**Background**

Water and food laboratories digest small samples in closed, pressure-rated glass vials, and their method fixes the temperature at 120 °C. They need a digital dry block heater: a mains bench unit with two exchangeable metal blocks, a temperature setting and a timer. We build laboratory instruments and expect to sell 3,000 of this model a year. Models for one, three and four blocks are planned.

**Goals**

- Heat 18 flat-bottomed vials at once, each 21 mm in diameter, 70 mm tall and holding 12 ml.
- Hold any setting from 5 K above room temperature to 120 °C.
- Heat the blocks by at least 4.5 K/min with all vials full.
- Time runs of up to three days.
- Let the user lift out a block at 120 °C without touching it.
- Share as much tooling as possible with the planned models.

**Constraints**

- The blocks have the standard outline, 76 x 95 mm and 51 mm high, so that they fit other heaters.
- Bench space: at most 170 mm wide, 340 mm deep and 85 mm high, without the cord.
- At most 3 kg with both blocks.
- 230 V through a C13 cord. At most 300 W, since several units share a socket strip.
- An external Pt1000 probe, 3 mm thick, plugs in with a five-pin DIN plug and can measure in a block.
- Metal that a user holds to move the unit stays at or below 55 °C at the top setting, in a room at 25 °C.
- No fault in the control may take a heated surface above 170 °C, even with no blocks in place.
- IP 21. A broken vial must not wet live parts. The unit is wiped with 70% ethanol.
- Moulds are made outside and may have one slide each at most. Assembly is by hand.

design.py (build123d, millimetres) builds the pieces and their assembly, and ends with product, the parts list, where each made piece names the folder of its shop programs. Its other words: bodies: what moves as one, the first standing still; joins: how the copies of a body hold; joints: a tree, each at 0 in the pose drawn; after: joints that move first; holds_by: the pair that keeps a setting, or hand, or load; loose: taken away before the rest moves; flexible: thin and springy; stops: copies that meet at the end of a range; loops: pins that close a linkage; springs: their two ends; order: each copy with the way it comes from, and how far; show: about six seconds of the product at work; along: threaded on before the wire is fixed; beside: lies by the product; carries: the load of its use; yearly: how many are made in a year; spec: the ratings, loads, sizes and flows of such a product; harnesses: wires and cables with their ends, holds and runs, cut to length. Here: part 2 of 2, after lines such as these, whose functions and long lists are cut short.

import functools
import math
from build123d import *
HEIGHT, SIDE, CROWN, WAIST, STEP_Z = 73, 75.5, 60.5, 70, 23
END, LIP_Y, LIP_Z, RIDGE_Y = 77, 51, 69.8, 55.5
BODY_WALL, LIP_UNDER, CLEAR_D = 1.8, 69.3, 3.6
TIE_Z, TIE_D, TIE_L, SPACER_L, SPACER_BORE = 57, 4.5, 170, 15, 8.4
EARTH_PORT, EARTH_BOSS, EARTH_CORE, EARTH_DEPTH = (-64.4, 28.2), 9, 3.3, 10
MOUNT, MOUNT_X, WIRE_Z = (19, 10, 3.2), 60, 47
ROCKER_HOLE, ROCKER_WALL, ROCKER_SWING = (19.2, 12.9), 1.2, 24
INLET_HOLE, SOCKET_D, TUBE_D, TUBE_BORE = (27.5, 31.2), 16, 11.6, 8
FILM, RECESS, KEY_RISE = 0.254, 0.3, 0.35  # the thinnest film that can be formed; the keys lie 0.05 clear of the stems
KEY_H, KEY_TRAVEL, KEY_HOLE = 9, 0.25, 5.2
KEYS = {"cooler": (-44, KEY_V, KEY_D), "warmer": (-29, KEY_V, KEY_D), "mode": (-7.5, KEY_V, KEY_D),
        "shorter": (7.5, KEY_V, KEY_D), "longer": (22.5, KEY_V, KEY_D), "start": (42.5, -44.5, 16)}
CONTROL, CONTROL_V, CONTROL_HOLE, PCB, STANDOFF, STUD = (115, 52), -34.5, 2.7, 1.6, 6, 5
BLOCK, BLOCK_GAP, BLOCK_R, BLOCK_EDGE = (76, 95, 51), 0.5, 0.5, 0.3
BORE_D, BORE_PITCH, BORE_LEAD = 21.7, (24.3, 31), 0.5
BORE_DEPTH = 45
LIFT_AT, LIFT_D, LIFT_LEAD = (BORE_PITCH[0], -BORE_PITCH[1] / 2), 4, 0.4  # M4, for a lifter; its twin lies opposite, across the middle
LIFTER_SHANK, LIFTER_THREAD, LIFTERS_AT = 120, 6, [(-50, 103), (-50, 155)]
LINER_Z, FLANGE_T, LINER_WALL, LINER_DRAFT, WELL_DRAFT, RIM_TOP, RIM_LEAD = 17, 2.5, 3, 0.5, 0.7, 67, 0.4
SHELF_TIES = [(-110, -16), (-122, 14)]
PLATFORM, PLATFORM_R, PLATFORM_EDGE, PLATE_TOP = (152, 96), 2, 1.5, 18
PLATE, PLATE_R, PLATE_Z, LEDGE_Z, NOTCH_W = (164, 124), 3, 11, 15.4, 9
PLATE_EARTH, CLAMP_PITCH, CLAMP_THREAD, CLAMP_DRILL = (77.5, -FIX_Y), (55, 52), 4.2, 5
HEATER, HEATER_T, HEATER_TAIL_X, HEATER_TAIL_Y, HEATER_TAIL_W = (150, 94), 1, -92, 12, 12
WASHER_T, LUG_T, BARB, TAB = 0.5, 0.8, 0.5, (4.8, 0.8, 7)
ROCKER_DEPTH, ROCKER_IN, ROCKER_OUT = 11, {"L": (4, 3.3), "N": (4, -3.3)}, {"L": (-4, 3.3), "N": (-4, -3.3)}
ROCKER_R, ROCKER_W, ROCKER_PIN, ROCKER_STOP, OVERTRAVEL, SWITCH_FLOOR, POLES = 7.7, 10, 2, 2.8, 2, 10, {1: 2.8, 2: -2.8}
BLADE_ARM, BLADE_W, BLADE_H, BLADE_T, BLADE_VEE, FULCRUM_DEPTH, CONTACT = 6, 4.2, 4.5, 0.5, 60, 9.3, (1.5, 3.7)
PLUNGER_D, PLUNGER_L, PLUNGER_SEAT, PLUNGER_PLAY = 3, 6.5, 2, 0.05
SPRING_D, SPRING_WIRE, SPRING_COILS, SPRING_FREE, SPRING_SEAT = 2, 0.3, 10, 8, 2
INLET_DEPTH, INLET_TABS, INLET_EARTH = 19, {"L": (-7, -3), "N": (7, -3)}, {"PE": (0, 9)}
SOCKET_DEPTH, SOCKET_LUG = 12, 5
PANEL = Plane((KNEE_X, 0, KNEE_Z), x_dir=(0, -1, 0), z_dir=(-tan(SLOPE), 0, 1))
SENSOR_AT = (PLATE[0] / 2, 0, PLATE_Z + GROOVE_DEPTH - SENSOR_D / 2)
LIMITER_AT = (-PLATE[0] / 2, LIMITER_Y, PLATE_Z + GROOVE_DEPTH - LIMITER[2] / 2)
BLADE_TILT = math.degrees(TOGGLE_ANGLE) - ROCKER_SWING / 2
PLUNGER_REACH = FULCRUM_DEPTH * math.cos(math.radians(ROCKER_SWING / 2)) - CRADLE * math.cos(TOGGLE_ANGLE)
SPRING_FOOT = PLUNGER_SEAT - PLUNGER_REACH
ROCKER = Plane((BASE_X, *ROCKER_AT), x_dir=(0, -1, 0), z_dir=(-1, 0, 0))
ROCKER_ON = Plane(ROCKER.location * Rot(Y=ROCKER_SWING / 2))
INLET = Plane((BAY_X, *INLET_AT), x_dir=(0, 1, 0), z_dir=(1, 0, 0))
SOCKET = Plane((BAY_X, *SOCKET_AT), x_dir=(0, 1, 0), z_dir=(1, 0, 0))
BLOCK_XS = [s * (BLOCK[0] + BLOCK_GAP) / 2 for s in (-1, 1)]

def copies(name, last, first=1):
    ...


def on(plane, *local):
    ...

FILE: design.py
def spades(copy, plane, depth, tabs):
    pins = {net: on(plane, u, v, -depth) for net, (u, v) in tabs.items()}
    return {"on": copy, "by": "spade 4.8", "at": [sum(v) / len(pins) for v in zip(*pins.values())], "out": list(-plane.z_dir), "pins": pins}


def mounts(side, first, d):
    """Cable ties on the body's cool side wall, within reach of its open ends, round a bundle of diameter d."""
    y = side * (SIDE - BODY_WALL - MOUNT[2] - d / 2)
    return {name: {"tie": f"Tie mount-{n}", "at": [x, y, WIRE_Z], "along": BEHIND} for n, (name, x) in enumerate((("front", -MOUNT_X), ("rear", MOUNT_X)), first)}


BLUE, NORMAL = "#4f7fe8 plastic", list(PANEL.z_dir)
INWARD = list(-PANEL.z_dir)
ABOVE, BELOW, AHEAD, BEHIND, RIGHT = [0, 0, 1], [0, 0, -1], [-1, 0, 0], [1, 0, 0], [0, -1, 0]
BLOCK_WEB = [BLOCK_XS[0], BORE_PITCH[1] / 2, PLATE_TOP + BLOCK[2] - 5]  # a cold block is held by a finger in each of two bores, a hot one by two lifters
PROBE_PLUG, LIFTER_TURN = [97, 22, 58], round(360 * LIFTER_THREAD / 0.7)
TEMP_UNIT, TIME_UNIT = "LED display, 3 digits 9 mm, red, 0.3 W", "LED display, 4 digits 9 mm, red, 0.4 W"
KEY_UNIT = "tactile switch 6 x 6 x 9, 1.6 N"
SWITCH_UNIT = ("rocker switch, 2 poles, 250 V 6 A, 5 N, snap-in, "
               f"with its coil springs: wire {SPRING_WIRE}, outer {SPRING_D}, free length {SPRING_FREE}, {SPRING_COILS} active coils, 1.7 N/mm")
TOGGLES = [[f"Plunger-{n}", f"Contact blade-{n}"] for n in POLES]

product = {
    "name": "Digital dry block heater",
    "yearly": 3000,
    "spec": {
        "size": [304, 157, 73], "grams": 2760,  # with both blocks and the two lifters
        "volts": 230, "watts": 250, "ip": 21, "hot": {"Heater-1": 150}, "range_c": [5, 120], "meets": ["water", "ethanol"],
        "mates": [["Block-1", "heat block"], ["Heating plate-1", "block bay"]],
        "loads": [{"on": "Mains inlet-1", "newtons": 50, "way": AHEAD}, {"on": "Probe socket-1", "newtons": 30, "way": AHEAD}],
        "acts": [
            {"act": "plug in the cord", "mate": "IEC C13 plug", "from": 0, "to": 18, "at": on(INLET, 0, 5, 0), "hold": "Body-1", "by": ["contact springs of the plug"],
             "curve": [[0, 0], [4, 12], [8, 30], [17, 25], [18, 40]], "source": "usual value"},
            {"act": "lower a block", "joint": "front block", "from": 60, "to": 0, "grip": "Block-1", "at": BLOCK_WEB, "hold": "Body-1",
             "curve": [[60, -5.8], [0, -5.8]], "source": "worked"},
            {"act": "tube from hole", "mate": "vial 21 x 70", "from": 0, "to": BORE_DEPTH, "at": [BLOCK_XS[0], 0, PLATE_TOP + BLOCK[2]], "hold": "Block-1",
             "curve": [[0, 0.3], [BORE_DEPTH, 0.3]], "source": "worked"},
            {"act": "plug in the probe", "mate": "DIN plug, 5 pins", "from": 0, "to": 10, "at": on(SOCKET, 0, 0, 0), "hold": "Body-1", "by": ["contact springs of the socket"],
             "curve": [[0, 0], [3, 18], [9, 14], [10, 25]], "source": "usual value"},
            {"act": "switch on", "joint": "power", "from": -ROCKER_SWING, "to": 0, "grip": "Rocker-1", "at": on(ROCKER, 6, 0, 2.5), "hold": "Body-1", "by": [*copies("Rocker spring", 2), *TOGGLES],
             "curve": [[-ROCKER_SWING, 5.2], [-18, 2.6], [-12, 0.6], [-6, -1.2], [-1, -2.6], [0, 0]], "source": "worked"},
            {"act": "key press", "joint": "start", "from": 0, "to": KEY_TRAVEL, "grip": "Key stem-6", "at": on(PANEL, *KEYS["start"][:2], KEY_RISE + FILM - RECESS), "hold": "Body-1",
             "by": ["the switch's own dome", "the film over it"], "curve": [[0, 0.5], [0.15, 3.4], [0.22, 3], [KEY_TRAVEL, 4]], "source": "worked"},
            {"act": "screw in the lifter", "mate": "block lifter, M4", "from": 0, "to": LIFTER_TURN, "at": [BLOCK_XS[0] + LIFT_AT[0], LIFT_AT[1], PLATE_TOP + BLOCK[2]],
             "hold": "Block-1", "by": ["its thread, until that runs out"], "curve": [[0, 3], [LIFTER_TURN - 30, 5], [LIFTER_TURN, 100]], "source": "worked"},
            {"act": "lift", "joint": "front block", "from": 0, "to": 60, "grip": "Block-1", "at": BLOCK_WEB, "hold": "Body-1",
             "curve": [[0, 5.8], [60, 5.8]], "source": "worked"}]},
    "pieces": {
        "Body": {"folder": "body", "material": "aluminium 6063-T6", "finish": "aluminium",
                 "threads": [{"male": False, "d": 4, "pitch": 0.7, "from": [END, *EARTH_PORT], "to": [END - EARTH_DEPTH, *EARTH_PORT]}]},
        "Front cap": {"folder": "front_cap", "material": "PC-ABS V0", "finish": BLUE},
        "Rear cap": {"folder": "rear_cap", "material": "PC-ABS V0", "finish": BLUE},
        "Side grip": {"folder": "grip", "material": "PC-ABS V0", "finish": BLUE},
        "Well liner": {"folder": "liner", "material": "PPS-GF40", "finish": "black plastic"},
        "Heating plate": {"folder": "plate", "material": "aluminium 6061-T6", "finish": "aluminium"},
        "Block": {"folder": "block", "material": "aluminium 6061-T6", "finish": "aluminium"},
        "Block lifter": {"folder": "lifter", "material": "stainless steel 304", "finish": "stainless steel"},
        "Rim seal": {"folder": "rim_seal", "material": "silicone", "finish": "black rubber"},
        "Well seal": {"folder": "seal", "material": "silicone", "finish": "black rubber"},
        "Backing plate": {"folder": "backing_plate", "material": "galvanised steel DX51D", "finish": "zinc steel"},
        "Insulation": {"folder": "insulation", "material": "microporous board", "finish": "white felt"},
        "Side insulation": {"folder": "side_insulation", "material": "microporous board", "finish": "white felt"},
        "End insulation": {"folder": "end_insulation", "material": "microporous board", "finish": "white felt"},
        "Overlay": {"folder": "overlay", "material": "PET", "finish": "#5a86e6 plastic", "flexible": True},
        "Display filter": {"folder": "filter", "material": "PC", "finish": "#30080c clear"},
        "Control board": {"folder": "control_board", "material": "FR4", "finish": "black plastic"},
        "Power board": {"folder": "power_board", "material": "FR4", "finish": "green plastic"},
        "Heater": {"bought": "mica foil heater 230 V 250 W, with leads", "material": "mica", "finish": "#b9a98a plastic", "grams": 40},
        "Plate sensor": {"bought": "Pt1000 temperature sensor, sheath 3 x 80, with leads", "material": "stainless steel", "finish": "stainless steel", "grams": 4},
        "Limiter": {"bought": "one-shot bimetal thermal cut-out 150 C, stays open, 250 V 2.5 A, insulated, with leads", "material": "PPS", "finish": "white plastic", "grams": 2},
        "Temperature display": {"bought": TEMP_UNIT, "material": "epoxy", "finish": "black plastic", "grams": 2},
        "Temperature LEDs": {"bought": TEMP_UNIT, "material": "epoxy", "finish": "#ff2038 plastic", "grams": 1},
        "Time display": {"bought": TIME_UNIT, "material": "epoxy", "finish": "black plastic", "grams": 3},
        "Time LEDs": {"bought": TIME_UNIT, "material": "epoxy", "finish": "#ff2038 plastic", "grams": 1},
        "Key switch": {"bought": KEY_UNIT, "material": "PA6", "finish": "black plastic", "grams": 0.3},
        "Key stem": {"bought": KEY_UNIT, "material": "PA6", "finish": "black plastic", "grams": 0.1},
        "Power switch": {"bought": SWITCH_UNIT, "material": "PA6", "finish": "black plastic", "grams": 4},
        "Rocker": {"bought": SWITCH_UNIT, "material": "PA6", "finish": "black plastic", "grams": 1},
        "Rocker spring": {"bought": SWITCH_UNIT, "material": "spring steel", "finish": "zinc steel", "grams": 0.05},
        "Plunger": {"bought": SWITCH_UNIT, "material": "PA6", "finish": "white plastic", "grams": 0.03},
        "Contact blade": {"bought": SWITCH_UNIT, "material": "brass", "finish": "silver", "grams": 0.2},
        "Mains inlet": {"bought": "IEC C14 inlet 250 V 10 A, snap-in for 3 mm walls, with fuse 5 x 20 T1.6 A", "material": "PA6", "finish": "black plastic", "grams": 15},
        "Probe socket": {"bought": "DIN panel socket, 5 pins, plastic body, M16 x 0.75", "material": "PA6-GF30", "finish": "black plastic", "grams": 4,
                         "threads": [{"male": True, "d": SOCKET_D, "pitch": 0.75, "from": [0, 0, 0], "to": [0, 0, -SOCKET_DEPTH]}]},
        "Socket nut": {"bought": "plastic panel nut M16 x 0.75", "material": "PA6-GF30", "finish": "black plastic", "grams": 1,
                       "threads": [{"male": False, "d": SOCKET_D, "pitch": 0.75, "from": [0, 0, 0], "to": [0, 0, -3]}]},
        "Standoff": {"bought": "hexagon standoff M2.5 x 6, male and female", "material": "brass", "finish": "nickel", "grams": 1,
                     "threads": [{"male": False, "d": 2.5, "pitch": 0.45, "from": [0, 0, STANDOFF], "to": [0, 0, 1.5]},
                                 {"male": True, "d": 2.5, "pitch": 0.45, "from": [0, 0, 0], "to": [0, 0, -STUD]}]},
        "Panel screw": {"bought": "ISO10642 M2.5x6"},
        "Board nut": {"bought": "ISO4032 M2.5"},
        "Spring washer": {"bought": "DIN137 M3"},
        "Plate screw": {"bought": "ISO7045 M3x8"},
        "Heater screw": {"bought": "ISO7380 M3x6"},
        "Board screw": {"bought": "TAPPING 2.9x9.5"},
        "Liner screw": {"bought": "countersunk tapping screw ISO 7050 ST2.9 x 13", "material": "steel", "finish": "zinc steel", "grams": 0.6,
                        "threads": [{"male": True, "d": 2.9, "pitch": -1.1, "from": [0, 0, -1.3], "to": [0, 0, -13]}]},
        "Tie rod": {"bought": f"ROD M4x{TIE_L}"},
        "Spacer": {"bought": f"hexagon spacer M4 x {SPACER_L}, tapped through", "material": "steel", "finish": "zinc steel", "grams": 3.8,
                   "threads": [{"male": False, "d": 4, "pitch": 0.7, "from": [0, 0, 0], "to": [0, 0, SPACER_L]}]},
        "Spacer screw": {"bought": "ISO4762 M4x8"},
        "Insert": {"bought": "INSERT M4x8"},
        "Tie mount": {"bought": "self-adhesive cable tie mount 19 x 10", "material": "PA6", "finish": "white plastic", "grams": 0.3},
        "Cap screw": {"bought": "TAPPING 3.5x16"},
        "Lock washer": {"bought": "serrated lock washer DIN 6798 A, M4", "material": "spring steel", "finish": "zinc steel", "grams": 0.1},
        "Plate earth screw": {"bought": "ISO7380 M4x6"},
        "Body earth screw": {"bought": "ISO7380 M4x8"},
        "Foot": {"bought": "FOOT 12x3"},
    },
    "bodies": {"housing": ["Body-1"], "front block": ["Block-1"], "rear block": ["Block-2"], "rocker": ["Rocker-1", *copies("Rocker spring", 2)],
               **{f"plunger {n}": [f"Plunger-{n}"] for n in POLES}, **{f"blade {n}": [f"Contact blade-{n}"] for n in POLES},
               **{f"{key} key": [stem] for key, stem in zip(KEYS, copies("Key stem", 6))}},
    "joins": [
        *[[part, "Control board-1", "solder"] for part in ["Temperature display-1", "Time display-1", *copies("Key switch", 6)]],  # their legs aren't drawn
        *[[insert, "Front cap-1", "press"] for insert in copies("Insert", 2)],
        *[[rod, insert, "glue"] for rod, insert in zip(copies("Tie rod", 2), copies("Insert", 2))],  # thread locker, of the grade for plastics
        *[[mount, "Body-1", "glue"] for mount in copies("Tie mount", 4)],
        *[[grip, "Body-1", "glue"] for grip in copies("Side grip", 2)],
        ["Plate sensor-1", "Heating plate-1", "glue"], ["Limiter-1", "Heating plate-1", "glue"], ["Insulation-1", "Backing plate-1", "glue"],  # silicone cement for 200 C
        *[[board, "Well liner-1", "glue"] for board in copies("Side insulation", 2) + copies("End insulation", 2)],
        ["Overlay-1", "Front cap-1", "glue"], ["Display filter-1", "Overlay-1", "glue"],
        ["Power switch-1", "Front cap-1", "snap"], ["Mains inlet-1", "Rear cap-1", "snap"],
        *[[foot, cap, "glue"] for foot, cap in zip(copies("Foot", 4), 2 * ["Front cap-1"] + 2 * ["Rear cap-1"])],
    ],
    "joints": [
        *[{"name": name, "type": "slide", "on": "housing", "moves": name, "at": [x, 0, PLATE_TOP], "axis": ABOVE, "range": [0, 60], "loose": True}
          for name, x in zip(("front block", "rear block"), BLOCK_XS)],
        {"name": "power", "type": "hinge", "on": "housing", "moves": "rocker", "at": on(ROCKER, 0, 0, 0), "axis": ABOVE,
         "range": [-ROCKER_SWING, 0], "holds_by": TOGGLES[0]},
        *[{"name": f"plunger {n}", "type": "slide", "on": "rocker", "moves": f"plunger {n}", "at": on(ROCKER_ON, 0, v, 0), "axis": list(ROCKER_ON.z_dir),
           "range": [0, PLUNGER_REACH + SPRING_SEAT - PLUNGER_L]} for n, v in POLES.items()],
        *[{"name": f"blade {n}", "type": "hinge", "on": "housing", "moves": f"blade {n}", "at": on(ROCKER, 0, v, -FULCRUM_DEPTH), "axis": ABOVE,
           "range": [0, 2 * BLADE_TILT]} for n, v in POLES.items()],
        *[{"name": key, "type": "slide", "on": "housing", "moves": f"{key} key", "at": on(PANEL, u, v, 0), "axis": INWARD, "range": [0, KEY_TRAVEL]}
          for key, (u, v, _) in KEYS.items()],
    ],
    "stops": [{"joint": "power", "at": -ROCKER_SWING, "between": ["Rocker-1", "Power switch-1"]},
              {"joint": "power", "at": 0, "between": ["Contact blade-1", "Power switch-1"]}],
    "loops": [{"between": [f"plunger {n}", f"blade {n}"], "at": on(ROCKER_ON, 0, v, -PLUNGER_REACH), "axis": ABOVE} for n, v in POLES.items()],  # the nose turns in its vee
    "springs": [{"copy": f"Rocker spring-{n}", "from": ["rocker", on(ROCKER_ON, 0, v, SPRING_SEAT)], "to": [f"plunger {n}", on(ROCKER_ON, 0, v, SPRING_FOOT)]}
                for n, v in POLES.items()],
    "beside": copies("Block lifter", 2),
    "carries": [{"on": copies("Block", 2), "newtons": 5}],
    "harnesses": [
        {"name": "Heater", "after": "Board screw-1",
         "ends": {"board": {"board": "Power board-1", "ref": "J2", "out": RIGHT},
                  "heater": {"on": "Heater-1", "by": "lead", "at": [HEATER_TAIL_X, HEATER_TAIL_Y, PLATE_Z + 1.5], "out": AHEAD, "row": RIGHT, "pitch": 5},
                  "limiter": {"on": "Limiter-1", "by": "lead", "at": LIMITER_AT, "out": AHEAD, "row": RIGHT, "pitch": 3},
                  "splice": {"by": "splice", "at": [SHELF_TIES[1][0], 30, 14], "along": [0, 1, 0]}},
         "holds": {"fork": {"at": [-112, -2, 12], "along": RIGHT},
                   **{name: {"tie": "Well liner-1", "at": [x, y, LINER_Z - 2.2], "along": RIGHT} for name, (x, y) in zip(("board tie", "splice tie"), SHELF_TIES)}},
         "runs": [["heater", 27, "fork"], ["limiter", 35, "fork"], ["splice", 17, "splice tie", 21, "fork"],
                  ["fork", 16, "board tie", 50, [-108, -34, 14], [-102, -38, 22], "board"]],
         "wires": [["HEATER", "board.2", "limiter.1", "0.5 mm2 brown silicone", 1.1], ["LIMITED", "limiter.2", "splice.1", "0.5 mm2 brown silicone", 1.1],
                   ["LIMITED", "splice.1", "heater.1", "0.5 mm2 brown silicone", 1.1], ["N", "heater.2", "board.1", "0.5 mm2 blue silicone", 1.1]]},
        {"name": "Switched", "after": "Board screw-1",
         "ends": {"switch": spades("Power switch-1", ROCKER, ROCKER_DEPTH, ROCKER_OUT), "board": {"board": "Power board-1", "ref": "J1", "out": RIGHT}},
         "runs": [{"via": ["switch", 75, [-104, -46, 28], [-114, -46, 38], "board"], "cover": "ties"}],
         "wires": [["L", "switch.L", "board.2", "0.75 mm2 brown silicone", 1.2], ["N", "switch.N", "board.1", "0.75 mm2 blue silicone", 1.2]]},
        {"name": "Mains", "after": "Liner screw-1",
         "ends": {"inlet": spades("Mains inlet-1", INLET, INLET_DEPTH, INLET_TABS), "switch": spades("Power switch-1", ROCKER, ROCKER_DEPTH, ROCKER_IN)},
         "holds": mounts(-1, 1, 5),
         "runs": [{"via": ["inlet", 145, [92, -20, 40], [92, -35, 58], [90, -52, 54], [76, -60, 49], "rear", 120, "front", 115, [-80, -66, 46], [-92, -60, 34], [-94, -54, 18], "switch"], "cover": "sleeve"}],
         "wires": [["L_FUSED", "inlet.L", "switch.L", "0.75 mm2 brown silicone", 1.2], ["N_IN", "inlet.N", "switch.N", "0.75 mm2 blue silicone", 1.2]]},
        {"name": "Earth", "after": "Plate earth screw-1",
         "ends": {"inlet": spades("Mains inlet-1", INLET, INLET_DEPTH, INLET_EARTH),
                  "body": {"on": "Body earth screw-1", "by": "ring M4", "at": [END + WASHER_T, *EARTH_PORT], "out": [0, 1, 1], "row": BEHIND},
                  "plate": {"on": "Plate earth screw-1", "by": "ring M4", "at": [*PLATE_EARTH, LEDGE_Z + WASHER_T], "out": BEHIND, "row": ABOVE}},
         "holds": {"fork": {"at": [101, -53, 42], "along": BELOW}},
         "runs": [["inlet", 60, [98, -22, 52], [102, -40, 60], "fork"], ["fork", 38, "body"], ["fork", 35, "plate"]],
         "wires": [["PE", "inlet.PE", "body.1", "0.75 mm2 green-yellow silicone"], ["PE", "inlet.PE", "plate.1", "0.75 mm2 green-yellow silicone"]]},
        {"name": "Control", "after": "Board screw-1",
         "ends": {"power": {"board": "Power board-1", "ref": "J3"}, "control": {"board": "Control board-1", "ref": "J1"}},
         "runs": [["power", 85, [-106, 46, 46], [-100, 20, 44], "control"]],
         "wires": [[net, f"power.{n}", f"control.{n}", f"AWG26 {colour} PTFE", amps]
                   for n, (net, colour, amps) in enumerate((("+5V", "red", 0.3), ("GND", "black", 0.3), ("FIRE", "white", 0.01), ("ARM", "grey", 0.01)), 1)]},
        {"name": "Sensors", "after": "Liner screw-1",
         "ends": {"control": {"board": "Control board-1", "ref": "J2"},
                  "plate": {"on": "Plate sensor-1", "by": "lead", "at": SENSOR_AT, "out": BEHIND, "row": RIGHT, "pitch": 1.2},
                  "probe": {"by": "JST SM 2", "mates": "Probe.plug", "at": PROBE_PLUG, "out": [0, 1, 0], "row": ABOVE}},
         "holds": mounts(1, 3, 3) | {"fork": {"at": [90, 52, 46], "along": RIGHT}},
         "runs": [{"via": ["control", 100, [-92, 50, 42], [-82, 66, 44], "front", 120, "rear", 40, [78, 59, 47], "fork"], "cover": "sleeve"},
                  ["fork", 80, [94, 40, 22], [94, 14, 16], "plate"], ["fork", 25, "probe"]],
         "wires": [["PLATE", "control.1", "plate.1", "AWG26 red PTFE"], ["GND", "control.2", "plate.2", "AWG26 white PTFE"],
                   ["PROBE", "control.3", "probe.1", "AWG26 orange PTFE"], ["GND", "control.4", "probe.2", "AWG26 black PTFE"]]},
        # The socket comes with its pigtail soldered on
        {"name": "Probe", "after": "Socket nut-1",
         "ends": {"socket": {"on": "Probe socket-1", "by": "solder", "at": on(SOCKET, 0, 0, -SOCKET_DEPTH - SOCKET_LUG), "out": AHEAD, "row": RIGHT, "pitch": 7},
                  "plug": {"by": "JST SM 2", "mates": "Sensors.probe", "at": PROBE_PLUG, "out": RIGHT, "row": ABOVE}},
         "runs": [["socket", 85, [104, 22, 30], [100, -2, 40], "plug"]],
         "wires": [["PROBE", "socket.1", "plug.1", "AWG26 orange PTFE"], ["GND", "socket.2", "plug.2", "AWG26 black PTFE"]]},
    ],
    "order": [
        {"put": ["Heating plate-1"]},
        {"put": ["Plate sensor-1", "Limiter-1"], "from": BELOW, "travel": 10},
        {"put": ["Heater-1"], "from": BELOW, "travel": 10},
        {"put": ["Backing plate-1"], "from": BELOW, "travel": 10},
        {"put": copies("Spring washer", 12, 7), "from": BELOW, "travel": 10},
        {"put": copies("Heater screw", 6), "from": BELOW, "travel": 15},
        {"put": ["Well seal-1"], "from": ABOVE, "travel": 10},
        {"put": ["Well liner-1"], "from": ABOVE, "travel": 20},
        {"put": copies("Spring washer", 6), "from": ABOVE, "travel": 60},
        {"put": copies("Plate screw", 6), "from": ABOVE, "travel": 65},
        {"put": ["Lock washer-1"], "from": ABOVE, "travel": 60},
        {"put": ["Plate earth screw-1"], "from": ABOVE, "travel": 65},
        {"put": ["Power board-1"], "from": ABOVE, "travel": 55},
        {"put": copies("Board screw", 4), "from": ABOVE, "travel": 60},
        {"put": ["Insulation-1"], "from": BELOW, "travel": 15},
        *[{"put": [board], "from": way, "travel": 50} for board, way in zip(copies("Side insulation", 2) + copies("End insulation", 2), (RIGHT, [0, 1, 0], ABOVE, BEHIND))],
        {"put": ["Rim seal-1"], "from": ABOVE, "travel": 10},
        {"group": "channel", "steps": [
            {"put": ["Body-1"]},
            {"put": ["Tie mount-1", "Tie mount-3"], "from": AHEAD, "travel": 35},
            {"put": ["Tie mount-2", "Tie mount-4"], "from": BEHIND, "travel": 35},
            *[{"put": [grip], "from": way, "travel": 20} for grip, way in zip(copies("Side grip", 2), (RIGHT, [0, 1, 0]))]]},
        {"put": ["@channel"], "from": BEHIND, "travel": 170},
        {"put": copies("Liner screw", 4), "from": BELOW, "travel": 20},
        {"put": ["Lock washer-2"], "from": BEHIND, "travel": 20},
        {"put": ["Body earth screw-1"], "from": BEHIND, "travel": 20},
        {"group": "control", "steps": [
            {"put": ["Control board-1"]},
            {"put": ["Temperature display-1", "Temperature LEDs-1", "Time display-1", "Time LEDs-1"], "from": NORMAL, "travel": 10},
            {"put": copies("Key switch", 6) + copies("Key stem", 6), "from": NORMAL, "travel": 10},
            {"put": copies("Standoff", 4), "from": NORMAL, "travel": 15},
            {"put": copies("Board nut", 4), "from": INWARD, "travel": 12}]},
        {"group": "front", "steps": [
            {"put": ["Front cap-1"]},
            {"put": copies("Insert", 2), "from": BEHIND, "travel": 25},
            {"put": ["@control"], "path": [[4 * v for v in INWARD], [90, 0, 0]]},
            {"put": copies("Panel screw", 4), "from": NORMAL, "travel": 15},
            {"put": ["Display filter-1"], "from": NORMAL, "travel": 10},
            {"put": ["Overlay-1"], "from": NORMAL, "travel": 10},
            {"put": copies("Tie rod", 2), "from": BEHIND, "travel": 25}]},
        # The cap hangs on its rods while it is plugged in
        {"put": ["@front"], "from": AHEAD, "travel": 180},
        {"put": copies("Spacer", 2), "from": BEHIND, "travel": 25},
        # The switch is wired outside, on leads drawn through its hole
        {"put": ["Power switch-1", "Rocker-1", *copies("Rocker spring", 2), *copies("Plunger", 2), *copies("Contact blade", 2)], "from": AHEAD, "travel": 50},
        {"group": "rear", "steps": [
            {"put": ["Rear cap-1"]},
            {"put": ["Mains inlet-1", "Probe socket-1"], "from": BEHIND, "travel": 30},
            {"put": ["Socket nut-1"], "from": AHEAD, "travel": 60}]},
        {"put": ["@rear"], "from": BEHIND, "travel": 45},
        {"put": copies("Cap screw", 2), "from": BEHIND, "travel": 60},
        {"put": copies("Spacer screw", 2), "from": BEHIND, "travel": 45},
        {"put": copies("Foot", 4), "from": BELOW, "travel": 10},
        {"put": ["Block-1"], "from": ABOVE, "travel": 60},
        {"put": ["Block-2"], "from": ABOVE, "travel": 60},
        {"put": copies("Block lifter", 2), "from": ABOVE, "travel": 80},
    ],
    "show": [
        {"move": {"front block": 60, "rear block": 60, "power": -ROCKER_SWING}, "seconds": 1.2},
        {"move": {"rear block": 0}, "seconds": 1},
        {"move": {"front block": 0}, "seconds": 1},
        {"move": {"power": 0}, "seconds": 0.4},
        {"light": True, "seconds": 0.6},
        *[{"move": {key: depth}, "seconds": 0.3} for key in ("warmer", "longer", "start") for depth in (KEY_TRAVEL, 0)],
    ],
}
